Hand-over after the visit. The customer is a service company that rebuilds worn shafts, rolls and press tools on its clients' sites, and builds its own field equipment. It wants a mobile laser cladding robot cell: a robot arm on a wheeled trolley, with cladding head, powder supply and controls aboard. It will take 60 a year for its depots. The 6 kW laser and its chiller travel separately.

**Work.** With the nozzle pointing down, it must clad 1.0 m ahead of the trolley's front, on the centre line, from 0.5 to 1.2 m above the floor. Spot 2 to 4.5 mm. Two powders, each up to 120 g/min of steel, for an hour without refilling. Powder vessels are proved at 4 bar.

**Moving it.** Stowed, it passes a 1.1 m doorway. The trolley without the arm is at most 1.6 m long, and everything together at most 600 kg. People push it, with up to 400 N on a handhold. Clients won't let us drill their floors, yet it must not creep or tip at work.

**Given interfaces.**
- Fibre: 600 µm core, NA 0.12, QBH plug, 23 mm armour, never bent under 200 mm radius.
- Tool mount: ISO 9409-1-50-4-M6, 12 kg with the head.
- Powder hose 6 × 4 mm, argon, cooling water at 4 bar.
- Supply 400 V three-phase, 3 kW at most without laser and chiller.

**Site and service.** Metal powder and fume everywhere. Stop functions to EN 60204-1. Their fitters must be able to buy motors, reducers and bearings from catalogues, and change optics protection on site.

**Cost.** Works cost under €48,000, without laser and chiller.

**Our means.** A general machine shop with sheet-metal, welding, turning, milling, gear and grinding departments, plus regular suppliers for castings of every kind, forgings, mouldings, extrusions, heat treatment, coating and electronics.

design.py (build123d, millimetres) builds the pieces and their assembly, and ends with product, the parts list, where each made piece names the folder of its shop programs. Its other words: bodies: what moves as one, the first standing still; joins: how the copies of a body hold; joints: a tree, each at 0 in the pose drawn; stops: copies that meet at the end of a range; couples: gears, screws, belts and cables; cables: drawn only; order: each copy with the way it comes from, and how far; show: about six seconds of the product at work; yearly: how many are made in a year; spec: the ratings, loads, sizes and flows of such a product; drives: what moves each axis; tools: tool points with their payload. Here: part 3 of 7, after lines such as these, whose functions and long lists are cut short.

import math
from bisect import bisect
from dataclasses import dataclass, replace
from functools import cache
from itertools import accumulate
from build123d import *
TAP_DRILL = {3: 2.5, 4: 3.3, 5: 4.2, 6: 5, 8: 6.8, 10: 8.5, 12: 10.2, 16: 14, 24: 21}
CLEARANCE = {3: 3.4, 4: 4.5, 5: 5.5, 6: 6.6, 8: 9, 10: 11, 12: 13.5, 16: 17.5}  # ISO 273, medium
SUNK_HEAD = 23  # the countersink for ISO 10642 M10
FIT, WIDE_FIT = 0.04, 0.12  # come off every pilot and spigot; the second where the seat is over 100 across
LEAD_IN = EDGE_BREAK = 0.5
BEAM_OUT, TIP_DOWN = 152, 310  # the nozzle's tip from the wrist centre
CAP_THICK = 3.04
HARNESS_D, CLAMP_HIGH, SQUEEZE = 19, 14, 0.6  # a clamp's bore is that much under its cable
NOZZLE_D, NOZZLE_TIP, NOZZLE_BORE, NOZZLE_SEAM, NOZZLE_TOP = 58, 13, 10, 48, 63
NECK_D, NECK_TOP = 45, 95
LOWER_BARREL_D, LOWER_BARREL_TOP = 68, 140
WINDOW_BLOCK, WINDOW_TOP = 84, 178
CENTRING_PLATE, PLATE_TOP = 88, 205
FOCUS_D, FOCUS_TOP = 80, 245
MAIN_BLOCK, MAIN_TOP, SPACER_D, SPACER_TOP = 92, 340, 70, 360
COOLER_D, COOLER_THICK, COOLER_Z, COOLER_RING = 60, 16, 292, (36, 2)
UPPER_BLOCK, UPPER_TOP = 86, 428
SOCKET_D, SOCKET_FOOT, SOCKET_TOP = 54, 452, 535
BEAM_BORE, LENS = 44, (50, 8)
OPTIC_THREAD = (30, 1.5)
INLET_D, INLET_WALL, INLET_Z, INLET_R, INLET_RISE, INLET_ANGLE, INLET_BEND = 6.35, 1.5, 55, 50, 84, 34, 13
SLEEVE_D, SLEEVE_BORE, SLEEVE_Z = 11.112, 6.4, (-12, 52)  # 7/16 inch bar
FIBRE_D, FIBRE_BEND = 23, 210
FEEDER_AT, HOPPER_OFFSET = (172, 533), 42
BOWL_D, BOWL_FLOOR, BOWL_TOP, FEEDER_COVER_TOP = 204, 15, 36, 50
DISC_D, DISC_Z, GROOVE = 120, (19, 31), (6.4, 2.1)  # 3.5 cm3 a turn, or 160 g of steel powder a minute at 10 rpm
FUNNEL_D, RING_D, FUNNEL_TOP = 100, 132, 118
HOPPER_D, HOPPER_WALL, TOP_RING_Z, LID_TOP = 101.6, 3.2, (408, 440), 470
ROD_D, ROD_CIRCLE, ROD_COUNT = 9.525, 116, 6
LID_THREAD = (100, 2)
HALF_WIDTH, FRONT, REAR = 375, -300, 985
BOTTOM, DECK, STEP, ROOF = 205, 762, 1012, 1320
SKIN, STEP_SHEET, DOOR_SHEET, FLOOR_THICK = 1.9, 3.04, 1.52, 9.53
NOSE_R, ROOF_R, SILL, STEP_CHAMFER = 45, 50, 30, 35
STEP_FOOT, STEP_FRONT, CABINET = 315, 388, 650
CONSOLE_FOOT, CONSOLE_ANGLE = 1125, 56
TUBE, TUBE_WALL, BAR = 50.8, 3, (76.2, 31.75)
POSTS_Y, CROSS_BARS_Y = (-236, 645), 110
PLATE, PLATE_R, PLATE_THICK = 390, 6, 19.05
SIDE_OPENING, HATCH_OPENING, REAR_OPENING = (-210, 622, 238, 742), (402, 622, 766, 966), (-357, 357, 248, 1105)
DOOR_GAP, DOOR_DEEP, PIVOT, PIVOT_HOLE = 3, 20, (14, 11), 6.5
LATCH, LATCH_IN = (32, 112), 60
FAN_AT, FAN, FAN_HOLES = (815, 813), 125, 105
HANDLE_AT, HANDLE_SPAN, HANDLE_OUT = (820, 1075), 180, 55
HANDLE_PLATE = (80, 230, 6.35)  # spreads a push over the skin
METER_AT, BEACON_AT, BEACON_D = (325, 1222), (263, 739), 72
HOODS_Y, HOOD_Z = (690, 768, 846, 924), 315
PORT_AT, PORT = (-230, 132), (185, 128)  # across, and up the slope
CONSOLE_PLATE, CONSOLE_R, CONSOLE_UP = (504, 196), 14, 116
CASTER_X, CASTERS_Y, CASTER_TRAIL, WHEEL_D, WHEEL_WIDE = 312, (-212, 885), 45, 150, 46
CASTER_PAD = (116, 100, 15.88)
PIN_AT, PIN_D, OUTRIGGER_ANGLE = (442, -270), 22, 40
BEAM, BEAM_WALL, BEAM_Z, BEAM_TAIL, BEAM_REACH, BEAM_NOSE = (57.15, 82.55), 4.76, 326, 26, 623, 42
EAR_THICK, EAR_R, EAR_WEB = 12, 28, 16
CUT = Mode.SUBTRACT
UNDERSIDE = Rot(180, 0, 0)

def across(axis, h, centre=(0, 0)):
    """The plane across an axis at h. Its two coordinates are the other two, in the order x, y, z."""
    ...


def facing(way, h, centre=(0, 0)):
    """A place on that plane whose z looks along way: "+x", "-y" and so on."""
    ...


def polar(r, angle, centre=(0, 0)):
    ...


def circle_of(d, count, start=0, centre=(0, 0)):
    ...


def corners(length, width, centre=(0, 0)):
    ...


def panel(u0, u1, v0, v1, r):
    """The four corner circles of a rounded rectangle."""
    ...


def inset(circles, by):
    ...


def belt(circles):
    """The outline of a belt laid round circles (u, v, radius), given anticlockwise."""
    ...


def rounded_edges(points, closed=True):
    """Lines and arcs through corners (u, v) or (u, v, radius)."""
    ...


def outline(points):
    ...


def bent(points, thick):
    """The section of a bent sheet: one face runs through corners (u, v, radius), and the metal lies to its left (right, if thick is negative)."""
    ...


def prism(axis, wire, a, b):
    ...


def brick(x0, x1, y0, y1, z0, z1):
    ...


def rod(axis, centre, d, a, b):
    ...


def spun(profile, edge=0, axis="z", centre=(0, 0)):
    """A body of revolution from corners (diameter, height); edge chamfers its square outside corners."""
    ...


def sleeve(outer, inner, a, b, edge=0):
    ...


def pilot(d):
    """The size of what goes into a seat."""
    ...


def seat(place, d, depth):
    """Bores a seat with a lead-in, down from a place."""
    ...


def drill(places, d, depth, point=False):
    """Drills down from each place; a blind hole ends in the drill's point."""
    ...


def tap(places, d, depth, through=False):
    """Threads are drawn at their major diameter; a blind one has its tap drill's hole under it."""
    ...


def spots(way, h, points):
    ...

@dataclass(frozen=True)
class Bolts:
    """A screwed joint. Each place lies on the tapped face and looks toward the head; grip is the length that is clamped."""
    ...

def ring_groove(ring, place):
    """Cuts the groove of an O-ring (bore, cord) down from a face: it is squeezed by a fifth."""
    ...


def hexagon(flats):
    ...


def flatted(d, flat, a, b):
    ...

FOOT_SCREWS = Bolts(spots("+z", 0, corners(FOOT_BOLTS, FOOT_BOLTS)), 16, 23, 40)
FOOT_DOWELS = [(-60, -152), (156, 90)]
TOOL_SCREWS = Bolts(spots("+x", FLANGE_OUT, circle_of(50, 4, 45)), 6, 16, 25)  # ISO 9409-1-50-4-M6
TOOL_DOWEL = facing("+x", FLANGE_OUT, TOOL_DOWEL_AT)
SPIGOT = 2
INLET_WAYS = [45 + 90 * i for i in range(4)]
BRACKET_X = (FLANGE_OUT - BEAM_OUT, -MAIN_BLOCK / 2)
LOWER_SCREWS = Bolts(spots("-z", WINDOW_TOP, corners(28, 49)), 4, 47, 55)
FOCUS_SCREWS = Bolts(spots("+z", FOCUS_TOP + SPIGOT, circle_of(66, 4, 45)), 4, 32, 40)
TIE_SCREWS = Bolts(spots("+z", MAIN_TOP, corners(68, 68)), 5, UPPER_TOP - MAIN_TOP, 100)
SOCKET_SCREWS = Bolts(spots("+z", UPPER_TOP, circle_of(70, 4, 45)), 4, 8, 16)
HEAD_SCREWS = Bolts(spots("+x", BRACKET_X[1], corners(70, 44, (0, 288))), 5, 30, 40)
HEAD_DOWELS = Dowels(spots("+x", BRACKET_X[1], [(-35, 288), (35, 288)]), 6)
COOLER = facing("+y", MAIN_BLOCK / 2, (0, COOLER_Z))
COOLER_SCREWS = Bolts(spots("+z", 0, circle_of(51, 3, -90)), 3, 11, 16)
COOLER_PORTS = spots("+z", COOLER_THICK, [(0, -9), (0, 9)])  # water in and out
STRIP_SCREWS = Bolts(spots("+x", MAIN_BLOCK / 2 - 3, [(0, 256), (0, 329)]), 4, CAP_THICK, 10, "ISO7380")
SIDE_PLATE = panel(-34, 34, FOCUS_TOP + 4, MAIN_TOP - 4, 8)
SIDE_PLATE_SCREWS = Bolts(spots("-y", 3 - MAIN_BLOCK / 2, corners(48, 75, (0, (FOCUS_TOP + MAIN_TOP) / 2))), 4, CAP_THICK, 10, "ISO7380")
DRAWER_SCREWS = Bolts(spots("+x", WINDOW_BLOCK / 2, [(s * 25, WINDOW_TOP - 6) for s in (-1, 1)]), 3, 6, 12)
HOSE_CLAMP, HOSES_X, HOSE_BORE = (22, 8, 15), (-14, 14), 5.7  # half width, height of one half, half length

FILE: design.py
HOSE_CLAMP_SCREWS = Bolts(spots("+z", 0, [(0, -9), (0, 9)]), 4, 2 * HOSE_CLAMP[1], 25)
HOSE_CLAMP_PLACES = [facing(way, h, (0, (SPACER_TOP + UPPER_TOP) / 2)) for way, h in (("-y", 3 - UPPER_BLOCK / 2), ("+y", UPPER_BLOCK / 2))]
HEAD_ON_FLANGE = Pos(BEAM_OUT, 0, -TIP_DOWN)
KNOB_Z, SPOT_TRAVEL, SLOT_PLAY = 392, (-6, 5), 0.3
SPOT_STOPS = [SPOT_TRAVEL[0] - SLOT_PLAY, SPOT_TRAVEL[1] + SLOT_PLAY]
KNOB_AT = facing("+x", UPPER_BLOCK / 2 - 2, (0, KNOB_Z))
# The fibre ends one focal length over the collimator, and the powder cone meets the axis one focal length under the focusing lens, 7 under the tip.
COLLIMATOR_F, FOCUS_F, COLLIMATOR_Z = 100, 250, 383
FIBRE_END = COLLIMATOR_Z + COLLIMATOR_F
CELL_Z, CELL_BORE = (372, 408), 30
CELL_PORT = facing("+x", BEAM_BORE / 2, (0, KNOB_Z))
# An O-ring holds the lens on its seat and shuts the fume out
LENS_RING = (45, 2)
LENS_SEAT = FOCUS_TOP + SPIGOT - 0.8 * LENS_RING[1] - LENS[1]
# The cover glass lies on an O-ring in a groove of the drawer, which nothing rubs. A PTFE ring on the glass slides under the centring plate:
# its 20 degree cone meets the plate's chamfer, and presses the glass straight down by 0.4
GLASS_RING, GLASS, GLASS_FLOAT, APERTURE = (28, 2), (34, 2), 0.2, 26
SLIDE_RING, SLIDE_RAMP, PLATE_CHAMFER = (34.3, 3), (2.2, 0.8), 1
GLASS_UNDER = WINDOW_TOP - SLIDE_RING[1] - GLASS[1]
GLASS_SEAT = GLASS_UNDER - GLASS_FLOAT
# Four cone-pointed screws bear on a dovetail under the focus barrel. They draw the centring plate up against it, and set the nozzle 1.5 each way
DOVETAIL, DOVETAIL_Z, CENTRING_PLAY = (60, 53), (194.5, 196), 1.5
DOVETAIL_ROOT = DOVETAIL_Z[1] + (DOVETAIL[0] - DOVETAIL[1]) / 2
CENTRING_SCREW, CENTRING_Z = (5, 25), 199
CENTRING_TIP = DOVETAIL[1] / 2 + DOVETAIL_ROOT - CENTRING_Z + CENTRING_SCREW[0] / 8
CENTRING_PLACES = [Rot(0, 0, a) * facing("+x", CENTRING_TIP + CENTRING_SCREW[1], (0, CENTRING_Z)) for a in INLET_WAYS]
# The outer cone screws off, for cleaning or a new tip. Water runs round the neck's stem, in a ring in the nozzle's body
CONE_THREAD, CONE_THREAD_Z, CONE_PILOT, POWDER_ROOF = (50, 1), 42, 48, 38
# The inner cone screws off too. Its bore opens upward: at the spot knob's upper stop the beam is 5.9 across in its 7 throat
TIP_THREAD, TIP_THREAD_Z, TIP_PILOT, TIP_D, TIP_FLATS = (24, 1), (28.5, 35.5), 28, 35, 32
THROAT, THROAT_Z, TIP_LIP, TIP_KNEE = 7, (3, 7), 0.75, 33.5
TIP_FLOOR, TIP_RELIEF = (z - 1.5 * TIP_THREAD[1] for z in TIP_THREAD_Z)
WATER_RING, STEM_D, STEM_FOOT, NECK_BORE, NECK_PORTS_Z = 34, 22, 44, 16, 80
NECK_PORTS = [facing(way, s * (NECK_D / 2 - 1.5), (0, NECK_PORTS_Z)) for way, s in (("+x", 1), ("-x", -1))]
SOCKET_PORTS = [Rot(0, 0, a) * facing("+x", SOCKET_D / 2 - 1, (0, SOCKET_FOOT + 8)) * Rot(0, 0, 90) for a in (70, 110)]  # water for the fibre's plug
HEAD_PORTS = [facing(way, s * (SPACER_D / 2 - 1), (0, 350)) for way, s in (("+y", 1), ("-y", -1))] + [facing("+y", FOCUS_D / 2 - 1, (0, 224)), facing("+y", NECK_D / 2 - 1.5, (0, NECK_PORTS_Z))]  # purge air, shield gas
DRAWER = (-22, WINDOW_BLOCK / 2, 19.5, 12)  # rear, front, half width, height
DRAWER_CORNERS = (7, 16)  # unlike, so that the drawer goes home one way up only


def square(size, r):
    return belt(panel(-size / 2, size / 2, -size / 2, size / 2, r))


def port(place, depth, blind=False):
    """A spot face with an M6 port for a fitting. A blind one goes on at the tap drill's size."""
    add(sleeve(13, 0, 0, 5).moved(place), mode=CUT)
    tap([place], 6, 7 if blind else depth, True)
    if blind:
        drill([place], TAP_DRILL[6], depth, True)


@cache
def make_nozzle_cone():
    (d, pitch), low = CONE_THREAD, CONE_THREAD_Z
    with BuildPart() as cone:
        add(spun([(NOZZLE_BORE, 0), (NOZZLE_TIP, 0), (40, 20), (NOZZLE_D, 40), (NOZZLE_D, NOZZLE_SEAM), (d, NOZZLE_SEAM), (d, low), (d + 0.4, low), (d + 0.4, low - 1.5 * pitch),
                  (CONE_PILOT, low - 1.5 * pitch), (CONE_PILOT, POWDER_ROOF), (NOZZLE_BORE, 2)]))
    return cone.part


@cache
def make_inner_cone():
    """The beam runs through it, and the powder down the gap round it."""
    (d, _), (low, high), (lip, throat) = TIP_THREAD, TIP_THREAD_Z, THROAT_Z
    with BuildPart() as cone:
        add(spun([(THROAT, lip), (THROAT + 2 * TIP_LIP, lip), (TIP_D, TIP_KNEE), (TIP_D, POWDER_ROOF), (TIP_PILOT, POWDER_ROOF), (TIP_PILOT, high), (d, high), (d, low),
                  (d + 0.4, low), (d + 0.4, TIP_FLOOR), (NECK_BORE, TIP_FLOOR), (THROAT, throat)]))
        add([brick(s * TIP_FLATS / 2, s * TIP_D, -TIP_D, TIP_D, 0, POWDER_ROOF) for s in (-1, 1)], mode=CUT)  # for a spanner
    return cone.part


@cache
def make_nozzle_body():
    """It carries both cones, and cools them through their seats."""
    (d, pitch), low, (tip, fine), (foot, step) = CONE_THREAD, CONE_THREAD_Z, TIP_THREAD, TIP_THREAD_Z
    high = NOZZLE_SEAM - 1.5 * pitch
    with BuildPart() as body:
        add(spun([(NECK_BORE, foot), (tip - 1.4 * fine, foot), (tip, foot + 0.7 * fine), (tip, TIP_RELIEF), (tip - 1.6, TIP_RELIEF), (tip - 1.6, step), (TIP_PILOT - 1, step), (pilot(TIP_PILOT), step + LEAD_IN),
                  (pilot(TIP_PILOT), POWDER_ROOF), (CONE_PILOT - 1, POWDER_ROOF), (pilot(CONE_PILOT), POWDER_ROOF + LEAD_IN), (pilot(CONE_PILOT), low), (d - pitch, low), (d, low + pitch / 2),
                  (d, high), (d - 1.6, high), (d - 1.6, NOZZLE_SEAM), (NOZZLE_D, NOZZLE_SEAM), (NOZZLE_D, NOZZLE_TOP), (WATER_RING, NOZZLE_TOP), (WATER_RING, NOZZLE_SEAM),
                  (STEM_D + 0.1, NOZZLE_SEAM), (STEM_D + 0.1, STEM_FOOT), (NECK_BORE, STEM_FOOT)]))
        for a in INLET_WAYS:
            drill([Rot(0, 0, a) * facing("+x", NOZZLE_D / 2, (0, INLET_Z))], 6.4, 8, True)
            drill([facing("-z", POWDER_ROOF, polar(21, a))], 3, INLET_Z - POWDER_ROOF, True)
    return body.part


INLET_PATH = [(NOZZLE_D / 2 - 6, INLET_Z), (INLET_R, INLET_Z, INLET_BEND), (INLET_R, INLET_RISE, INLET_BEND), polar(36, 90 - INLET_ANGLE, (INLET_R, INLET_RISE))]
INLET_END = Pos(INLET_PATH[-1][0], 0, INLET_PATH[-1][1]) * Rot(0, INLET_ANGLE, 0)


@cache
def make_inlet_tube():
    with BuildPart() as tube:
        with BuildSketch(across("x", INLET_PATH[0][0], (0, INLET_Z))):
            Circle(INLET_D / 2)
            Circle(INLET_D / 2 - INLET_WALL, mode=CUT)
        sweep(path=Plane.XZ * Wire(rounded_edges(INLET_PATH, False)))
    return tube.part


@cache
def make_inlet_sleeve():
    """It is brazed on its tube, and has a push-in fitting for the 6 x 4 powder hose."""
    low, high = SLEEVE_Z
    with BuildPart() as part:
        add(spun([(SLEEVE_BORE, low), (SLEEVE_D, low), (SLEEVE_D, high), (6, high), (6, high - 7), (TAP_DRILL[6], high - 7), (TAP_DRILL[6], 0), (SLEEVE_BORE, 0)]))
    return part.part


@cache
def make_neck():
    (d, _), roof = OPTIC_THREAD, NOZZLE_TOP - SPIGOT
    with BuildPart() as neck:
        add(spun([(NECK_BORE, STEM_FOOT), (STEM_D, STEM_FOOT), (STEM_D, roof), (WATER_RING - 0.1, roof), (WATER_RING - 0.1, NOZZLE_TOP), (NECK_D, NOZZLE_TOP), (NECK_D, NECK_TOP),
                  (d - 2.4, NECK_TOP), (d - 2.4, NECK_TOP + 3), (d, NECK_TOP + 3), (d, NECK_TOP + 8), (d - 2, NECK_TOP + 9), (NECK_BORE, NECK_TOP + 9)]))
        port(HEAD_PORTS[3], 15)
        for place in NECK_PORTS:
            port(place, 9, True)
        drill(spots("-z", roof, circle_of((STEM_D + WATER_RING) / 2, 2)), 4, NECK_PORTS_Z - roof, True)
    return neck.part


@cache
def make_lower_barrel():
    d, _ = OPTIC_THREAD
    with BuildPart() as barrel:
        add(spun([(d, NECK_TOP), (LOWER_BARREL_D, NECK_TOP), (LOWER_BARREL_D, LOWER_BARREL_TOP), (44 - FIT, LOWER_BARREL_TOP), (44 - FIT, LOWER_BARREL_TOP + SPIGOT), (32, LOWER_BARREL_TOP + SPIGOT),
                  (32, NECK_TOP + 12), (d, NECK_TOP + 12)], LEAD_IN))
        LOWER_SCREWS.clear(40)
    return barrel.part


@cache
def make_window_block():
    rear, front, half, high = DRAWER
    way = outline([(rear, -half, DRAWER_CORNERS[0]), (front + 10, -half), (front + 10, half), (rear, half, DRAWER_CORNERS[1])])
    with BuildPart() as block:
        add(prism("z", square(WINDOW_BLOCK, 12), LOWER_BARREL_TOP, WINDOW_TOP))
        add([rod("z", (0, 0), 32, LOWER_BARREL_TOP, WINDOW_TOP), prism("z", way, WINDOW_TOP - high, WINDOW_TOP)], mode=CUT)
        seat(facing("-z", LOWER_BARREL_TOP), 44, SPIGOT + 0.2)
        LOWER_SCREWS.clear()
        DRAWER_SCREWS.tap()
    return block.part


@cache
def make_drawer():
    rear, front, half, high = DRAWER
    right, left = ([(rear + 0.5, half - 0.1, r + 1), (front, half - 0.1), (front, 30), (front + DRAWER_SCREWS.grip, 30, 2)] for r in DRAWER_CORNERS)
    with BuildPart() as drawer:
        add(prism("z", outline([(p[0], -p[1], *p[2:]) for p in right] + left[::-1]), WINDOW_TOP - high, WINDOW_TOP - 0.1))
        add([rod("z", (0, 0), APERTURE, 0, WINDOW_TOP), rod("z", (0, 0), GLASS[0] + 0.5, GLASS_SEAT, WINDOW_TOP)], mode=CUT)
        ring_groove(GLASS_RING, Pos(0, 0, GLASS_UNDER))
        add([rod("z", (front - 2.5, s * (half + 0.9)), 5, 0, WINDOW_TOP) for s in (-1, 1)], mode=CUT)  # corner reliefs
        DRAWER_SCREWS.clear()
    return drawer.part


@cache
def make_slide_ring():
    (d, high), (run, drop) = SLIDE_RING, SLIDE_RAMP
    with BuildPart() as ring:
        add(spun([(APERTURE, -high), (d, -high), (d, -drop), (d - 2 * run, 0), (APERTURE, 0)]))
    return ring.part


@cache
def make_optic(d, thick, crown=0):
    """A cover glass, or a lens whose upper face bulges from a flat rim."""
    with BuildPart() as optic:
        add(sleeve(d, 0, 0, thick))
        if crown:
            with BuildSketch(Plane.XZ):
                with BuildLine():
                    arc = TangentArc((0, thick + crown), (d / 2 - 4, thick), tangent=(1, 0))
                    Polyline(arc @ 1, (0, thick), arc @ 0)
                make_face()
            revolve()
    return optic.part


@cache
def make_centring_plate():
    with BuildPart() as plate:
        add(prism("z", square(CENTRING_PLATE, 18), WINDOW_TOP, PLATE_TOP))
        chamfer(plate.edges().group_by(Axis.Z)[0], PLATE_CHAMFER)
        seat(facing("-z", WINDOW_TOP), APERTURE, PLATE_TOP - WINDOW_TOP)
        add(rod("z", (0, 0), DOVETAIL[0] + 2 * CENTRING_PLAY, DOVETAIL_Z[0] - 0.5, PLATE_TOP), mode=CUT)
        tap([p * Pos(0, 0, 5) for p in CENTRING_PLACES], CENTRING_SCREW[0], CENTRING_SCREW[1] + 5, True)
        LOWER_SCREWS.tap()
    return plate.part


@cache
def make_focus_barrel():
    top, (wide, narrow), (low, high) = FOCUS_TOP + SPIGOT, DOVETAIL, DOVETAIL_Z
    with BuildPart() as barrel:
        add(spun([(BEAM_BORE, low), (wide, low), (wide, high), (narrow, DOVETAIL_ROOT), (narrow, PLATE_TOP), (FOCUS_D - FIT, PLATE_TOP), (FOCUS_D - FIT, top), (LENS[0], top), (LENS[0], LENS_SEAT),
                  (BEAM_BORE, LENS_SEAT)], LEAD_IN))
        port(HEAD_PORTS[2], 19)
        FOCUS_SCREWS.tap()
    return barrel.part

@cache
def make_main_block():
    half = MAIN_BLOCK / 2
    with BuildPart() as block:
        add(prism("z", square(MAIN_BLOCK, 8), FOCUS_TOP, MAIN_TOP))
        add([rod("z", (0, 0), BEAM_BORE, FOCUS_TOP, MAIN_TOP), brick(half - 3, half, -19, 19, FOCUS_TOP, MAIN_TOP)], mode=CUT)
        add(prism("y", belt(SIDE_PLATE), -half, 3 - half), mode=CUT)
        seat(facing("-z", FOCUS_TOP), FOCUS_D, SPIGOT)
        seat(facing("+z", MAIN_TOP), SPACER_D, SPIGOT)
        FOCUS_SCREWS.clear(70)
        HEAD_SCREWS.clear(70)
        HEAD_DOWELS.sockets()
        for bolts in (TIE_SCREWS, STRIP_SCREWS, SIDE_PLATE_SCREWS):
            bolts.tap()
        COOLER_SCREWS.at(COOLER).tap()
    return block.part


@cache
def make_front_strip():
    with BuildPart() as strip:
        add(prism("x", belt(panel(-18.7, 18.7, FOCUS_TOP + 1, MAIN_TOP - 1, 2)), MAIN_BLOCK / 2 - 3, MAIN_BLOCK / 2 - 3 + CAP_THICK))
        STRIP_SCREWS.clear()
    return strip.part


@cache
def make_side_plate():
    face = 3 - MAIN_BLOCK / 2
    with BuildPart() as plate:
        add(prism("y", belt(inset(SIDE_PLATE, 0.3)), face - CAP_THICK, face))
        SIDE_PLATE_SCREWS.clear()
    return plate.part


@cache
def make_collimator_barrel():
    """Its bore is narrower than the collimator's cell, which stops on it if the knob is taken out."""
    with BuildPart() as barrel:
        add(sleeve(SPACER_D - FIT, 32, MAIN_TOP - SPIGOT, SPACER_TOP + SPIGOT, LEAD_IN))
        for place in HEAD_PORTS[:2]:
            port(place, 20)
    return barrel.part


@cache
def make_cooler():
    """A water jacket on the side of the main block."""
    with BuildPart() as cooler:
        add(spun([(30, 0), (COOLER_D, 0), (COOLER_D, COOLER_THICK), (0, COOLER_THICK), (0, 8), (30, 8)], LEAD_IN))
        ring_groove(COOLER_RING, UNDERSIDE)
        tap(COOLER_PORTS, 6, COOLER_THICK - 8, True)
        COOLER_SCREWS.clear(6)
    return cooler.part


@cache
def make_upper_block():
    half = UPPER_BLOCK / 2
    with BuildPart() as block:
        add(prism("z", square(UPPER_BLOCK, 8), SPACER_TOP, UPPER_TOP))
        add([rod("z", (0, 0), BEAM_BORE, SPACER_TOP, UPPER_TOP), prism("y", belt(panel(-26, 26, SPACER_TOP + 10, UPPER_TOP - 10, 8)), -half, 3 - half)], mode=CUT)
        seat(facing("-z", SPACER_TOP), SPACER_D, SPIGOT)
        slot = lambda r: belt([(0, KNOB_Z + end, r) for end in SPOT_TRAVEL])
        add([prism("x", slot(3 + SLOT_PLAY), 0, half), prism("x", slot(7.6), KNOB_AT.position.X, half)], mode=CUT)
        TIE_SCREWS.clear()
        SOCKET_SCREWS.tap()
        for place in HOSE_CLAMP_PLACES:
            HOSE_CLAMP_SCREWS.at(place).tap()
    return block.part


@cache
def make_hose_clamp():
    """One of two halves, which meet on z = 0 and grip two powder hoses."""
    half, high, reach = HOSE_CLAMP
    with BuildPart() as clamp:
        add(prism("y", outline([(-half, 0), (half, 0), (half, high, 2), (-half, high, 2)]), -reach, reach))
        add([rod("y", (x, 0), HOSE_BORE, -20, 20) for x in HOSES_X], mode=CUT)
        replace(HOSE_CLAMP_SCREWS, grip=high).clear()
    return clamp.part


@cache
def make_collimator_cell():
    """It slides in the upper block, and the knob draws it fast against the bore."""
    with BuildPart() as cell:
        add(sleeve(BEAM_BORE - 0.06, CELL_BORE, *CELL_Z, LEAD_IN))
        tap([CELL_PORT], 6, 8, True)
    return cell.part


@cache
def make_socket_flange():
    d, _ = OPTIC_THREAD
    with BuildPart() as flange:
        add(spun([(32, UPPER_TOP - SPIGOT), (BEAM_BORE - FIT, UPPER_TOP - SPIGOT), (BEAM_BORE - FIT, UPPER_TOP), (80, UPPER_TOP), (80, UPPER_TOP + 8), (60, UPPER_TOP + 8), (60, SOCKET_FOOT),
                  (d, SOCKET_FOOT), (d, SOCKET_FOOT - 12), (32, SOCKET_FOOT - 12)], LEAD_IN))
        SOCKET_SCREWS.clear()
    return flange.part


@cache
def make_fibre_socket():  # QBH; the plug stops on the shoulder in its bore
    with BuildPart() as socket:
        add(spun([(14, SOCKET_FOOT - 10), (OPTIC_THREAD[0], SOCKET_FOOT - 10), (OPTIC_THREAD[0], SOCKET_FOOT), (SOCKET_D, SOCKET_FOOT), (SOCKET_D, 500), (16, 500), (16, FIBRE_END), (14, FIBRE_END)], LEAD_IN))
        for place in SOCKET_PORTS:
            port(place, 9, True)
    return socket.part


@cache
def make_fibre_lock():
    with BuildPart() as lock:
        add(spun([(16, 500), (60, 500), (60, 518), (38, SOCKET_TOP), (16, SOCKET_TOP)], 1))
    return lock.part


@cache
def make_fibre():
    """The plug and the first length of the armoured fibre; the rest belongs to the laser cabinet."""
    with BuildPart() as fibre:
        with BuildSketch(Plane.XY.offset(SOCKET_TOP)):
            Circle(FIBRE_D / 2)
        sweep(path=Plane.XZ * Wire(rounded_edges([(0, SOCKET_TOP), (0, SOCKET_TOP + FIBRE_BEND, FIBRE_BEND), (-FIBRE_BEND - 40, SOCKET_TOP + FIBRE_BEND)], False)))
        add(sleeve(15.96, 0, FIBRE_END, SOCKET_TOP))
    return fibre.part


@cache
def make_head_bracket():
    rear, front = BRACKET_X
    with BuildPart() as bracket:
        add(prism("x", belt(panel(-MAIN_BLOCK / 2 + 2, MAIN_BLOCK / 2 - 2, 256, 350, 12)), rear, front))
        add(spun([(0, rear - 4), (31.5 - FIT - 1, rear - 4), (31.5 - FIT, rear - 3.5), (31.5 - FIT, rear), (0, rear)], 0, "x", (0, TIP_DOWN)))
        TOOL_SCREWS.at(HEAD_ON_FLANGE.inverse()).clear(20)
        drill([HEAD_ON_FLANGE.inverse() * TOOL_DOWEL * Rot(180, 0, 0)], 6, 8, True)
        HEAD_SCREWS.tap()
        HEAD_DOWELS.seats()
    return bracket.part


@cache
def make_fitting():
    with BuildPart() as fitting:
        add(spun([(3.5, -5), (6, -5), (6, 0), (10, 0), (10, 18), (8, 18), (8, 20), (11, 20), (11, 22), (6, 22), (6, 6), (3.5, 4)]))
        add(prism("z", hexagon(10.2), 0, 7) - sleeve(8, 0, 0, 7))
    return fitting.part


ELBOW_MOUTH = (20, 0, 10)


@cache
def make_elbow_fitting(shut=False):
    """It swivels on its stud, and its branch points along x. The relief valve is of this shape, and shut."""
    reach, _, high = ELBOW_MOUTH
    with BuildPart() as fitting:
        add([spun([(0, -5), (6, -5), (6, 0), (9.6, 0), (9.6, high + 4), (7.6, high + 5.5), (0, high + 5.5)]), prism("z", hexagon(10.2), 0, 4)])
        add([rod("x", (0, high), 9, 0, reach), rod("x", (0, high), 11, reach - 2, reach)])
        add([sleeve(3.5, 0, -5, high - 4 if shut else high + 2), rod("x", (0, high), 6, 7, reach), rod("x", (0, high), 3, 0, reach)], mode=CUT)
    return fitting.part


@cache
def make_knob(stud):
    with BuildPart() as knob:
        add(spun([(0, -stud), (6, -stud), (6, 0), (14, 0), (14, 4), (22, 4), (22, 12), (8, 12), (8, 11), (0, 11)], 0.8))
    return knob.part


# ================================================================ powder feeder (origin under the disc, on the step)
HOPPER_AT, OUTLET_AT = (-HOPPER_OFFSET, 0), (HOPPER_OFFSET, 0)
BOWL_SCREWS = Bolts(spots("-z", 0, circle_of(186, 3, 90)), 5, STEP_SHEET, 12)
GEARMOTOR_SCREWS = Bolts(spots("-z", 0, circle_of(70, 4, 45)), 5, 8, 16)
FEEDER_COVER_SCREWS = Bolts(spots("+z", BOWL_TOP, circle_of(190, 4, 45)), 5, 8, 16)
FUNNEL_SCREWS = Bolts(spots("-z", FEEDER_COVER_TOP, circle_of(64, 3, 60, HOPPER_AT)), 5, 8, 16)
OUTLET_SCREWS = Bolts(spots("+z", FEEDER_COVER_TOP, circle_of(44, 2, 90, OUTLET_AT)), 4, 7, 12)
HOPPER = Pos(*HOPPER_AT) * Rot(0, 0, -13)
ROD_SPOTS = circle_of(ROD_CIRCLE, ROD_COUNT, 30)
RING_SCREWS = Bolts(spots("+z", TOP_RING_Z[0], ROD_SPOTS), 5, 22, 30)
DISC_SCREW = Bolts((facing("+z", DISC_Z[1] - 4),), 5, 4, 12)
FEEDER_PORTS = [facing("+z", FEEDER_COVER_TOP + 12, OUTLET_AT), facing("-z", 0, (0, 41))]  # powder out; carrier gas in from inside the step
BALANCE_PORTS = [facing("-x", 1 - RING_D / 2, (0, TOP_RING_Z[0] + 11.7)) * Rot(0, 0, 90), facing("-x", 1 - BOWL_D / 2, (0, 24)) * Rot(0, 0, -90)]  # a hose between them brings the bowl's pressure to the top of the hopper
RELIEF_Z, RELIEF_WAY = 75, (30, 0)
RELIEF_PORT = facing("+x", FUNNEL_D / 2 - 1, (0, RELIEF_Z)) * Rot(0, 0, 90)
# Each shoe has a pear-shaped collar, which goes into the cover one way only, and a sponge ring over it presses it on the disc with about 15 N
SHOE_D, SHOE_RECESS, SHOE_COLLAR_Z, SHOE_PAD = 20, [(0, 0, 12), (9.5, 0, 6)], (42, 46), (24, 6, 6)
SHOE_TONGUE = [(-3, 3.2), (3, 3.2), (2.7, 6), (-2.7, 6)]
# The carrier gas comes at 1.5 bar, a relief valve opens at 2, and the feeder is proved at 4. Every joint has an O-ring, and every screw ends blind or inside one
COVER_RING, FUNNEL_RING, OUTLET_RING, HOPPER_RING, LID_RING = (172, 3), (80, 3), (32, 2), (96, 3), (97, 3)
SHAFT_SEAL, SEAL_BOSS = (24, 14, 7), (32, DISC_Z[0] - 1)  # it stands above spilt powder, under the disc's hub
HOPPER_SEAT_D = HOPPER_D + 1  # cast tube strays by 0.75
HOPPER_Z = (FUNNEL_TOP - 5, TOP_RING_Z[0] + 5)
HOPPER_SEATS = [facing("+z", HOPPER_Z[0]), facing("-z", HOPPER_Z[1])]


@cache
def make_bowl():
    (seal, _, thick), (boss, top) = SHAFT_SEAL, SEAL_BOSS
    with BuildPart() as bowl:
        add(spun([(50, 0), (BOWL_D, 0), (BOWL_D, BOWL_TOP), (166, BOWL_TOP), (166, top), (seal, top), (seal, top - thick), (20, top - thick), (20, 3.5), (50, 3.5)], 0.8))
        add(sleeve(166, boss, BOWL_FLOOR, top), mode=CUT)
        ring_groove(COVER_RING, Pos(0, 0, BOWL_TOP))
        for bolts in (BOWL_SCREWS, GEARMOTOR_SCREWS, FEEDER_COVER_SCREWS):
            bolts.tap()
        tap(FEEDER_PORTS[1:], 6, BOWL_FLOOR, True)
        port(BALANCE_PORTS[1], 20)
    return bowl.part


@cache
def make_gearmotor_case():
    with BuildPart() as case:
        add([prism("z", square(62, 3), -GEARMOTOR_SCREWS.grip, 0) + sleeve(58, 0, -55, 0) + prism("z", square(42, 5), -135, -55) + sleeve(50 - FIT, 0, 0, 3, 0.3)])
        add(sleeve(14.1, 0, -40, 3), mode=CUT)
        GEARMOTOR_SCREWS.clear()
    return case.part


@cache
def make_gearmotor_shaft():
    with BuildPart() as shaft:
        add(sleeve(14, 0, -39.9, DISC_Z[0]) + flatted(11.98, 4.98, DISC_Z[0], DISC_Z[1] - 4))
        DISC_SCREW.tap()
    return shaft.part


DISC_SET_SCREW = facing("+x", 11, (0, DISC_Z[0] + 4))


@cache
def make_disc():
    low, high = DISC_Z
    with BuildPart() as disc:
        add(spun([(CLEARANCE[5], high), (CLEARANCE[5], high - 4), (12, high - 4), (12, low), (24, low), (24, high - 4.5), (DISC_D, high - 4.5), (DISC_D, high)]))
        add(sleeve(2 * HOPPER_OFFSET + GROOVE[0], 2 * HOPPER_OFFSET - GROOVE[0], high - GROOVE[1], high), mode=CUT)
        tap([DISC_SET_SCREW * Pos(0, 0, 1)], 4, 7, True)
    return disc.part


@cache
def make_feeder_cover():
    with BuildPart() as cover:
        add(spun([(0, BOWL_TOP - SPIGOT), (166 - FIT, BOWL_TOP - SPIGOT), (166 - FIT, BOWL_TOP), (BOWL_D, BOWL_TOP), (BOWL_D, FEEDER_COVER_TOP), (0, FEEDER_COVER_TOP)], 0.8))
        for at in (HOPPER_AT, OUTLET_AT):
            add([rod("z", at, SHOE_D, 0, FEEDER_COVER_TOP), prism("z", belt(SHOE_RECESS), SHOE_COLLAR_Z[0] - 1, FEEDER_COVER_TOP).moved(Pos(*at))], mode=CUT)
        for bolts in (FEEDER_COVER_SCREWS, FUNNEL_SCREWS):
            bolts.clear(12)
        OUTLET_SCREWS.tap()
        add([sleeve(12, 0, 0, DISC_Z[1] + 6), rod("z", RELIEF_WAY, 4.5, 0, FEEDER_COVER_TOP).moved(HOPPER)], mode=CUT)
    return cover.part


@cache
def make_shoe():
    """One fills the groove."""
    sole, (low, high) = DISC_Z[1], SHOE_COLLAR_Z
    with BuildPart() as shoe:
        add([sleeve(SHOE_D - 0.1, 0, sole, low), prism("z", belt(inset(SHOE_RECESS, 0.1)), low, high), prism("z", outline(SHOE_TONGUE), sole - GROOVE[1] + 0.1, sole)])
        add(sleeve(6, 0, sole, high), mode=CUT)
    return shoe.part


@cache
def make_outlet():
    with BuildPart() as outlet:
        add(spun([(6, FEEDER_COVER_TOP), (56, FEEDER_COVER_TOP), (56, FEEDER_COVER_TOP + 12), (6, FEEDER_COVER_TOP + 12)], 1))
        ring_groove(OUTLET_RING, facing("-z", FEEDER_COVER_TOP))
        OUTLET_SCREWS.at(Pos(-HOPPER_OFFSET, 0, 0)).clear(6)
    return outlet.part


@cache
def make_funnel():
    ledge = HOPPER_Z[0] - 0.8 * HOPPER_RING[1]
    with BuildPart() as funnel:
        add(spun([(6, FEEDER_COVER_TOP), (FUNNEL_D, FEEDER_COVER_TOP), (FUNNEL_D, FUNNEL_TOP - 20), (RING_D, FUNNEL_TOP - 20), (RING_D, FUNNEL_TOP), (HOPPER_SEAT_D, FUNNEL_TOP),
                  (HOPPER_SEAT_D, ledge), (94, ledge), (18, 66), (18, 63.6), (6, 60)], 0.8))
        ring_groove(FUNNEL_RING, facing("-z", FEEDER_COVER_TOP))
        port(RELIEF_PORT, FUNNEL_D / 2 + 2 - RELIEF_WAY[0], True)
        drill([facing("-z", FEEDER_COVER_TOP, RELIEF_WAY)], 4, RELIEF_Z - FEEDER_COVER_TOP, True)
        FUNNEL_SCREWS.at(HOPPER.inverse()).tap()
        tap(spots("+z", FUNNEL_TOP, ROD_SPOTS), 6, 12)
    return funnel.part


@cache
def make_hopper():
    with BuildPart() as hopper:
        add(sleeve(HOPPER_D, HOPPER_D - 2 * HOPPER_WALL, *HOPPER_Z))
    return hopper.part


@cache
def make_cage_rod():
    top = TOP_RING_Z[0]
    with BuildPart() as bar:
        add(spun([(0, FUNNEL_TOP - 10), (4.6, FUNNEL_TOP - 10), (6, FUNNEL_TOP - 9.3), (6, FUNNEL_TOP - 2), (4.5, FUNNEL_TOP - 2), (4.5, FUNNEL_TOP), (ROD_D, FUNNEL_TOP), (ROD_D, top), (0, top)]))
        tap([facing("+z", top)], 5, 10)
    return bar.part


@cache
def make_top_ring():
    (low, high), (d, _) = TOP_RING_Z, LID_THREAD
    mouth, ledge = LID_RING[0] + 2 * LID_RING[1] - 0.7, HOPPER_Z[1] + 0.8 * HOPPER_RING[1]  # the lid's ring is greased, and squeezed by an eighth only
    with BuildPart() as ring:
        add(spun([(HOPPER_SEAT_D, low), (RING_D, low), (RING_D, high), (mouth + 1.2, high), (mouth, high - 1.2), (mouth, high - 4), (d, high - 4), (d, high - 12), (d + 1, high - 12), (d + 1, high - 16),
                  (94, high - 16), (94, ledge), (HOPPER_SEAT_D, ledge)], 0.5))
        RING_SCREWS.clear(12)
        port(BALANCE_PORTS[0], 20)
    return ring.part


@cache
def make_lid():
    rim, (d, pitch) = TOP_RING_Z[1], LID_THREAD
    with BuildPart() as lid:
        add(spun([(0, rim + 18), (84, rim + 18), (84, rim - 11), (d - 2.6, rim - 11), (d, rim - 9.7), (d, rim - 4), (LID_RING[0], rim - 4), (LID_RING[0], rim), (RING_D + 2, rim),
                  (RING_D + 2, LID_TOP - 2), (76, LID_TOP - 2), (76, LID_TOP), (0, LID_TOP)], 1))
    return lid.part


# ================================================================ cart: frame, all welded
INSIDE = HALF_WIDTH - SKIN
FLOOR_TOP, DECK_UNDER = BOTTOM + FLOOR_THICK, DECK - SKIN
RAIL_X = INSIDE - BAR[1] - TUBE / 2
RAIL_Y = (POSTS_Y[0] - TUBE / 2, POSTS_Y[1] + TUBE / 2)
TOP_RAIL_FRONT = FRONT + NOSE_R
PAD_UNDER = BOTTOM - CASTER_PAD[2]
CASTER_SPOTS = [(s * CASTER_X, y) for y in CASTERS_Y for s in (-1, 1)]
CASTER_SCREWS = Bolts(spots("-z", PAD_UNDER, corners(86, 66)), 10, 6, 20, "ISO7380")  # the fork swings 4.7 under these low heads
PLATE_SCREWS = Bolts(spots("+z", DECK_UNDER, corners(290, 2 * CROSS_BARS_Y)), 10, SKIN + PLATE_THICK - 0.3, 40, "ISO10642")
EAR_SCREWS = Bolts(spots("+x", INSIDE, [(PIN_AT[1], BEAM_Z + s * 24) for s in (-1, 1)]), 12, SKIN + EAR_WEB, 35)
EAR_DOWELS = spots("+x", INSIDE, [(PIN_AT[1], BEAM_Z + s * 43) for s in (-1, 1)])  # they take the twist of the splayed beam
CONTROLLER_AT, CONTROLLER = (0, 330), (322, 470, 400)
CONTROLLER_SCREWS = Bolts(spots("+z", FLOOR_TOP, corners(CONTROLLER[0] + 30, 400, CONTROLLER_AT)), 8, 3, 12)
RIVET_NUT = (9, 1.5, 14)  # hole, head, length
TRAY_SCREWS = Bolts(spots("+y", RAIL_Y[1] + RIVET_NUT[1], corners(2 * RAIL_X, 340, (0, 500))), 6, CAP_THICK, 16)
DECK_HOLE, GRIP_THICK = 110, 15
RISERS = {"harness": (-18, HARNESS_D), "J2": (8, 12), "J1": (28, 12)}  # the arm's cables in the deck's hole: x, diameter
GRIP_SCREWS = Bolts(spots("-z", DECK, corners(132, 30)), 6, SKIN + GRIP_THICK, 30)
GRIP_WIDE, CABLE_CLAMP = 28, Pos(0, 0, DECK_UNDER - GRIP_THICK / 2)
PINCH_BOLTS = Bolts(spots("+y", -GRIP_WIDE, [(-46, 0), (46, 0)]), 6, 2 * GRIP_WIDE, 65)  # they draw the halves shut on the cables, before the upright screws go in
EARTH_SCREW = Bolts((facing("+z", FLOOR_TOP, (150, 790)),), 5, 1.5, 10)


def tube(length):
    with BuildPart() as part:
        with BuildSketch():
            RectangleRounded(TUBE, TUBE, 2 * TUBE_WALL)
            RectangleRounded(TUBE - 2 * TUBE_WALL, TUBE - 2 * TUBE_WALL, TUBE_WALL, mode=CUT)
        extrude(amount=length)
    return part.part


@cache
def make_rail():
    return tube(RAIL_Y[1] - RAIL_Y[0])


@cache
def make_top_rail():
    return tube(RAIL_Y[1] - TOP_RAIL_FRONT)


POST_FOOT = FLOOR_TOP + TUBE


@cache
def make_post():
    """The rear pair carries the gear tray on rivet nuts."""
    with BuildPart() as post:
        add(tube(DECK_UNDER - TUBE - POST_FOOT))
        drill([facing("+y", TUBE / 2, (0, p.position.Z - POST_FOOT)) for p in TRAY_SCREWS.places[:2]], RIVET_NUT[0], TUBE_WALL)
    return post.part


@cache
def make_rivet_nut():
    """As set, with its bulge behind the tube's wall."""
    hole, head, length = RIVET_NUT
    behind = head + TUBE_WALL
    with BuildPart() as nut:
        add(spun([(6, 0), (13, 0), (13, head), (hole, head), (hole, behind), (12, behind), (12, behind + 1.5), (hole, behind + 1.5), (hole, length), (6, length)]))
    return nut.part


@cache
def make_cross_bar():
    reach = RAIL_X - TUBE / 2
    with BuildPart() as bar:
        add(brick(-reach, reach, -BAR[0] / 2, BAR[0] / 2, DECK_UNDER - BAR[1], DECK_UNDER))
        tap([Pos(0, CROSS_BARS_Y, 0) * p for p in PLATE_SCREWS.places if p.position.Y < 0], 10, BAR[1], True)
    return bar.part


@cache
def make_bracket_pad():
    with BuildPart() as pad:
        add(brick(INSIDE - BAR[1], INSIDE, FRONT + SKIN, FRONT + SKIN + BAR[0], BEAM_Z - 60, BEAM_Z + 60))
        EAR_SCREWS.tap(BAR[1])
        drill(EAR_DOWELS, 10, BAR[1])
    return pad.part


@cache
def make_front_tie():
    """It sets the two outriggers' moments against each other."""
    with BuildPart() as tie:
        add(brick(BAR[1] - INSIDE, INSIDE - BAR[1], FRONT + SKIN, FRONT + SKIN + PLATE_THICK, BEAM_Z - BAR[0] / 2, BEAM_Z + BAR[0] / 2))
    return tie.part


@cache
def make_cable_clamp():
    """One of two halves, which meet on y = 0 under the deck's hole; the cables twist between here and the turret."""
    with BuildPart() as clamp:
        add(prism("z", outline([(-76, 0), (76, 0), (76, GRIP_WIDE, 4), (-76, GRIP_WIDE, 4)]), -GRIP_THICK / 2, GRIP_THICK / 2))
        add([rod("z", (x, 0), d - SQUEEZE, -20, 20) for x, d in RISERS.values()], mode=CUT)
        add([rod("z", (p.position.X, p.position.Y), CLEARANCE[6], -20, 20) for p in GRIP_SCREWS.places], mode=CUT)
        PINCH_BOLTS.clear()
    return clamp.part


@cache
def make_floor():
    with BuildPart() as floor:
        add(brick(-INSIDE, INSIDE, FRONT + SILL + 1, REAR - SILL - 1, BOTTOM, FLOOR_TOP))
        CONTROLLER_SCREWS.tap(FLOOR_THICK)
        EARTH_SCREW.tap(FLOOR_THICK)
    return floor.part


@cache
def make_caster_pad():
    length, width, _ = CASTER_PAD
    with BuildPart() as pad:
        add(prism("z", belt(panel(-length / 2, length / 2, -width / 2, width / 2, 4)), PAD_UNDER, BOTTOM))
        CASTER_SCREWS.tap(CASTER_PAD[2])
    return pad.part


@cache
def make_arm_plate():
    top = DECK + PLATE_THICK
    with BuildPart() as plate:
        add(prism("z", square(PLATE, PLATE_R), DECK, top))
        chamfer(plate.faces().sort_by(Axis.Z)[-1].edges(), EDGE_BREAK)
        add(rod("z", (0, 0), DECK_HOLE, DECK, top), mode=CUT)
        add([spun([(0, 0), (CLEARANCE[10], 0), (CLEARANCE[10], SKIN + PLATE_THICK - (SUNK_HEAD - CLEARANCE[10]) / 2), (SUNK_HEAD, SKIN + PLATE_THICK), (0, SKIN + PLATE_THICK)]).moved(p) for p in PLATE_SCREWS.places], mode=CUT)
        FOOT_SCREWS.at(Pos(0, 0, top)).tap(PLATE_THICK)
        GRIP_SCREWS.tap(PLATE_THICK)
        drill([Rot(0, 0, -90) * p for p in spots("+z", top, FOOT_DOWELS)], 8, PLATE_THICK)
    return plate.part


# ================================================================ cart: skins
BEND_R = 2 * SKIN + 0.1  # outside
STEP_ANGLE = math.degrees(math.atan2(STEP - DECK, STEP_FRONT - STEP_FOOT))
STEP_FACE = Pos(0, STEP_FOOT, DECK) * Rot(STEP_ANGLE, 0, 0)  # x across, y up the slope, z out of it
CONSOLE_FACE = Pos(0, REAR, CONSOLE_FOOT) * Rot(0, 0, 180) * Rot(CONSOLE_ANGLE, 0, 0)
SIDES = {s: Plane((s * HALF_WIDTH, 0, 0), (0, s, 0), (s, 0, 0)).location for s in (1, -1)}  # x along the side, y up, z out of it
BACK = Plane((0, REAR, 0), (-1, 0, 0), (0, 1, 0)).location
FAN_SCREWS = Bolts(spots("+z", 0, corners(FAN_HOLES, FAN_HOLES)), 4, 6, 12, "ISO7380")
HANDLE_SCREWS = Bolts(spots("-z", 0, [(0, s * HANDLE_SPAN / 2) for s in (-1, 1)]), 8, SKIN + HANDLE_PLATE[2], 25)
HOOD_SCREWS = Bolts(spots("+z", 0, corners(32, 83)), 4, 4, 10, "ISO7380")  # bulkhead housing, size 10B
METER_SCREWS = Bolts(spots("-z", 0, [(0, s * 22) for s in (-1, 1)]), 4, SKIN, 10, "ISO7380")
PORT_SCREWS = Bolts(spots("+z", 0, corners(PORT[0] - 22, PORT[1] - 22)), 4, SKIN, 8, "ISO7380")
CONSOLE_SCREWS = Bolts(spots("+z", 0, corners(CONSOLE_PLATE[0] - 20, CONSOLE_PLATE[1] - 20)), 4, CAP_THICK, 8, "ISO7380")
PORT_PLACE, CONSOLE_PLACE = STEP_FACE * Pos(*PORT_AT), CONSOLE_FACE * Pos(0, CONSOLE_UP)
METERS = [facing("-y", CABINET, (s * METER_AT[0], METER_AT[1])) for s in (-1, 1)]
FEEDERS = [Pos(s * FEEDER_AT[0], FEEDER_AT[1], STEP) * Rot(0, 0, 90 - 90 * s) for s in (1, -1)]
METER_PORTS = (-42, 42)


def on_side(s, y, z):
    return SIDES[s] * Pos(s * y, z)


def behind_step(z):
    return STEP_FOOT + (z - DECK) / math.tan(math.radians(STEP_ANGLE)) + SKIN / math.sin(math.radians(STEP_ANGLE))


def behind_console(z):
    return REAR - (z - CONSOLE_FOOT) / math.tan(math.radians(CONSOLE_ANGLE)) - SKIN / math.sin(math.radians(CONSOLE_ANGLE))


def window(place, length, width, r=6):
    add(prism("z", belt(panel(-length / 2, length / 2, -width / 2, width / 2, r)), -5, 1).moved(place), mode=CUT)


@cache
def side_panel(s):
    eaves, ledge, mitre = ROOF - ROOF_R, STEP - STEP_CHAMFER, SKIN * math.tan(math.radians(22.5))
    front, rear, knee = FRONT + SKIN, REAR - SKIN, CONSOLE_FOOT - SKIN * math.tan(math.radians(45 - CONSOLE_ANGLE / 2))
    with BuildPart() as side:
        add(prism("x", outline([(front + SILL + mitre, BOTTOM), (rear - SILL - mitre, BOTTOM), (rear, BOTTOM + SILL + mitre, 3), (rear, knee, 3), (behind_console(eaves), eaves), (CABINET + SKIN, eaves),
                                (CABINET + SKIN, ledge), (behind_step(ledge), ledge), (behind_step(DECK_UNDER), DECK_UNDER), (front, DECK_UNDER, NOSE_R - SKIN), (front, BOTTOM + SILL + mitre, 3)]), s * INSIDE, s * HALF_WIDTH))
        for y0, y1, z0, z1 in (SIDE_OPENING, HATCH_OPENING):
            window(on_side(s, (y0 + y1) / 2, (z0 + z1) / 2), y1 - y0, z1 - z0, 2)
        drill([on_side(s, *FAN_AT)], FAN - 9, SKIN)
        FAN_SCREWS.at(on_side(s, *FAN_AT)).clinch(SKIN)
        HANDLE_SCREWS.at(on_side(s, *HANDLE_AT)).clear()
        drill([on_side(s, p.position.Y, p.position.Z) for p in EAR_SCREWS.places + EAR_DOWELS], CLEARANCE[12], SKIN)
        for y in HOODS_Y if s > 0 else ():
            window(on_side(s, y, HOOD_Z), 35, 65, 4)
            HOOD_SCREWS.at(on_side(s, y, HOOD_Z)).clinch(SKIN)
    return side.part


def make_left_panel():
    return side_panel(1)


def make_right_panel():
    return side_panel(-1)


@cache
def make_deck():
    with BuildPart() as deck:
        add(prism("x", bent([(STEP_FOOT + 1.4, DECK), (FRONT, DECK, NOSE_R), (FRONT, BOTTOM + SILL, BEND_R), (FRONT + SILL - 0.5, BOTTOM + 0.5)], SKIN), -HALF_WIDTH, HALF_WIDTH))
        drill([facing("+z", DECK)], DECK_HOLE, SKIN)
        drill([Pos(0, 0, SKIN) * p for p in PLATE_SCREWS.places], 13.5, SKIN)
        GRIP_SCREWS.clear()
    return deck.part


@cache
def make_step_front():
    """Drawn in its own plane: STEP_FACE places it."""
    up = lambda z: (z - DECK) / math.sin(math.radians(STEP_ANGLE)) + SKIN / math.tan(math.radians(STEP_ANGLE))
    half = [(HALF_WIDTH, up(DECK)), (HALF_WIDTH, up(STEP - STEP_CHAMFER)), (HALF_WIDTH - STEP_CHAMFER, up(STEP))]
    with BuildPart() as front:
        add(prism("z", outline(half + [(-x, y) for x, y in half[::-1]]), -SKIN, 0))
        window(Pos(*PORT_AT), PORT[0] - 50, PORT[1] - 40)
        PORT_SCREWS.at(Pos(*PORT_AT)).clinch(SKIN)
    return front.part


def trimmed_hood(points, thick, y0, y1, keep):
    """A sheet bent to a section in x and z; its outer face is trimmed to keep, and all its edges are square."""
    faces = [Face.extrude(across("y", y0) * e, (0, y1 - y0, 0)) & keep for e in rounded_edges(points, False)]
    shell = Shell([f for part in faces for f in part.faces()])
    top = shell.faces().sort_by(Axis.Z)[-1]
    return Solid.thicken(shell, -thick * top.normal_at().Z)


@cache
def make_step_top():
    ledge, r = STEP - STEP_CHAMFER, 2 * STEP_SHEET
    keep = prism("x", outline([(behind_step(DECK), DECK), (800, DECK), (800, ROOF), (behind_step(ROOF), ROOF)]), -400, 400)
    half = [(HALF_WIDTH, ledge + STEP_SHEET * math.sqrt(0.5)), (HALF_WIDTH - STEP_CHAMFER + STEP_SHEET * math.sqrt(0.5), STEP, r)]
    with BuildPart() as top:
        add(trimmed_hood(half + [(-p[0], *p[1:]) for p in half[::-1]], STEP_SHEET, STEP_FOOT, CABINET, keep))
        for place in FEEDERS:
            drill([place], 100, STEP_SHEET)
            BOWL_SCREWS.at(place).clear()
    return top.part


@cache
def make_cabinet_wall():
    half = [(HALF_WIDTH, STEP - STEP_CHAMFER), (HALF_WIDTH, ROOF, ROOF_R)]
    with BuildPart() as wall:
        add(prism("y", outline(half + [(-p[0], *p[1:]) for p in half[::-1]]), CABINET, CABINET + SKIN))
        for place in METERS:
            METER_SCREWS.at(place).clear()
            drill([place * Pos(0, v) for v in METER_PORTS], 13, SKIN)
    return wall.part


@cache
def make_roof():
    eaves = ROOF - ROOF_R
    keep = prism("x", outline([(0, 1200), (behind_console(1200), 1200), (behind_console(1400), 1400), (0, 1400)]), -400, 400)
    with BuildPart() as roof:
        add(trimmed_hood([(HALF_WIDTH, eaves), (HALF_WIDTH, ROOF, ROOF_R), (-HALF_WIDTH, ROOF, ROOF_R), (-HALF_WIDTH, eaves)], SKIN, CABINET + SKIN, REAR, keep))
        drill([facing("+z", ROOF, BEACON_AT)], 24.5, SKIN)
    return roof.part


@cache
def make_rear_panel():
    slope = math.radians(CONSOLE_ANGLE)
    top = (ROOF - CONSOLE_FOOT) / math.sin(slope) + SKIN / math.tan(slope)
    x0, x1, z0, z1 = REAR_OPENING
    with BuildPart() as back:
        add(prism("x", bent([(REAR - SILL + 0.5, BOTTOM + 0.5), (REAR, BOTTOM + SILL, BEND_R), (REAR, CONSOLE_FOOT, BEND_R), (REAR - top * math.cos(slope), CONSOLE_FOOT + top * math.sin(slope))], SKIN), -HALF_WIDTH, HALF_WIDTH))
        for s in (-1, 1):  # its corners follow the roof's round edges
            quarter = Face(Wire.make_ellipse(ROOF_R / math.sin(slope), ROOF_R).rotate(Axis.Z, 90)).moved(Pos(s * (HALF_WIDTH - ROOF_R), top - ROOF_R / math.sin(slope), -5))
            add((brick(s * (HALF_WIDTH - ROOF_R), s * 400, top - ROOF_R / math.sin(slope), top + 5, -5, 1) - Solid.extrude(quarter, (0, 0, 6))).moved(CONSOLE_FACE), mode=CUT)
        window(BACK * Pos(0, (z0 + z1) / 2), x1 - x0, z1 - z0, 2)
        window(CONSOLE_PLACE, CONSOLE_PLATE[0] - 44, CONSOLE_PLATE[1] - 30)
        CONSOLE_SCREWS.at(CONSOLE_PLACE).clinch(SKIN)
    return back.part


@cache
def make_port_plate():
    with BuildPart() as plate:
        with BuildSketch():
            RectangleRounded(*PORT, 4)
            Circle(30, mode=CUT)
        extrude(amount=SKIN)
        PORT_SCREWS.clear()
    return plate.part


@cache
def make_grommet():
    with BuildPart() as grommet:
        add(spun([(0, -1), (56, -1), (56, -2), (64, -2), (64, 0), (60, 0), (60, SKIN), (65, SKIN), (65, SKIN + 2), (0, SKIN + 2)]))
    return grommet.part


# ================================================================ doors: face on z = 0, hinge toward +x (hand 1) or -x (hand -1)
LATCH_SCREWS = Bolts(spots("+z", 0, [(0, -50), (0, 50)]), 3, 4, 8)
LATCH_BARREL, LATCH_SLOT, CAM_REACH = 33, (21, 88), 72
LOCK_IN, LOCK_THREAD, LOCK_FLATS, LOCK_REACH, LOCK_NUT_SIZE = 30, (19, 1), 16, 45, (22, 3)
KEY_SLOT = (-1, 1, -4, 4, -5, 5)  # doors and hatches open with a key only
CAM_Z, CAM_RAMP = (-DOOR_DEEP - 6.5, -DOOR_DEEP - 3.5), (4, 2)
LOCK_SCREW = Bolts((facing("-z", CAM_Z[1] - 2.5),), 4, 0.5, 8, "ISO7380")
PIVOT_WASHER = (12, 6.4, 1)
COLLAR_HIGH = DOOR_GAP - PIVOT_WASHER[2]  # a door stands on a nylon washer on its lower collar, and has 1 of end play under the upper one
DOOR_SEAL = (4, 10)  # it fills the gap round each door
KEEPER_HALF, SOCKET_HALF = 25, 12
FILTER_MAT = (540, 260, 10)  # behind the louvres


@dataclass(frozen=True)
class Door:
    wall: Location
    opening: tuple  # on the wall: from, to, bottom, top
    hand: int
    cam: int = LATCH_BARREL  # how far over its middle the cam turns

    @property
    def size(self):
        u0, u1, v0, v1 = self.opening
        return abs(u1 - u0) - 2 * DOOR_GAP, v1 - v0 - 2 * DOOR_GAP

    @property
    def place(self):
        u0, u1, v0, v1 = self.opening
        return self.wall * Pos((u0 + u1) / 2, (v0 + v1) / 2)

    @property
    def pivots(self):
        width, high = self.size
        return [self.place * Pos(self.hand * (width / 2 - PIVOT[0]), s * (high / 2 + DOOR_GAP)) * Rot(0, 0, 90 - 90 * s) for s in (1, -1)]

    @property
    def latch(self):
        return self.place * Pos(-self.hand * (self.size[0] / 2 + DOOR_GAP - LATCH_IN), 0)

    @property
    def earth(self):
        """The earth stud's place, inside the flange by the hinge."""
        return self.place * Plane((self.hand * (self.size[0] / 2 - DOOR_SHEET), min(190 - self.size[1] / 2, 0), -PIVOT[1]), (0, 0, self.hand), (-self.hand, 0, 0)).location

    @property
    def catch(self):
        return self.place * Pos(-self.hand * (self.size[0] / 2 + DOOR_GAP), self.cam + 12) * Rot(0, 0, 90 - 90 * self.hand)


def mirrored(opening):
    return -opening[0], -opening[1], *opening[2:]

DOORS = {
    "left door": Door(SIDES[1], SIDE_OPENING, 1), "right door": Door(SIDES[-1], mirrored(SIDE_OPENING), -1), "rear door": Door(BACK, REAR_OPENING, -1),
    "left hatch": Door(SIDES[1], HATCH_OPENING, 1, 0), "right hatch": Door(SIDES[-1], mirrored(HATCH_OPENING), -1, 0)}
DOOR_SWING = 2 * math.degrees(math.atan((PIVOT[0] + DOOR_GAP) / PIVOT[1]))  # until its face meets the opening's edge
LATCHED, LOCKED = list(DOORS)[:3], list(DOORS)[3:]


def door_tray(door):
    """A tray with four flanges, and holes for the pivots in the upper and the lower one."""
    (width, high), r = door.size, 2 * DOOR_SHEET
    channel = lambda size: bent([(-size / 2, -DOOR_DEEP), (-size / 2, 0, r), (size / 2, 0, r), (size / 2, -DOOR_DEEP)], -DOOR_SHEET)
    add(prism("y", channel(width), r + 0.5 - high / 2, high / 2 - r - 0.5) + prism("x", channel(high), r + 0.5 - width / 2, width / 2 - r - 0.5))
    add(rod("y", (door.hand * (width / 2 - PIVOT[0]), -PIVOT[1]), PIVOT_HOLE, -high, high), mode=CUT)


def fitting_holes(door):
    at = door.place.inverse() * door.latch
    window(at, *LATCH_SLOT, 3)
    LATCH_SCREWS.at(at).clinch(DOOR_SHEET)
    drill([door.place.inverse() * door.earth], 5, DOOR_SHEET)
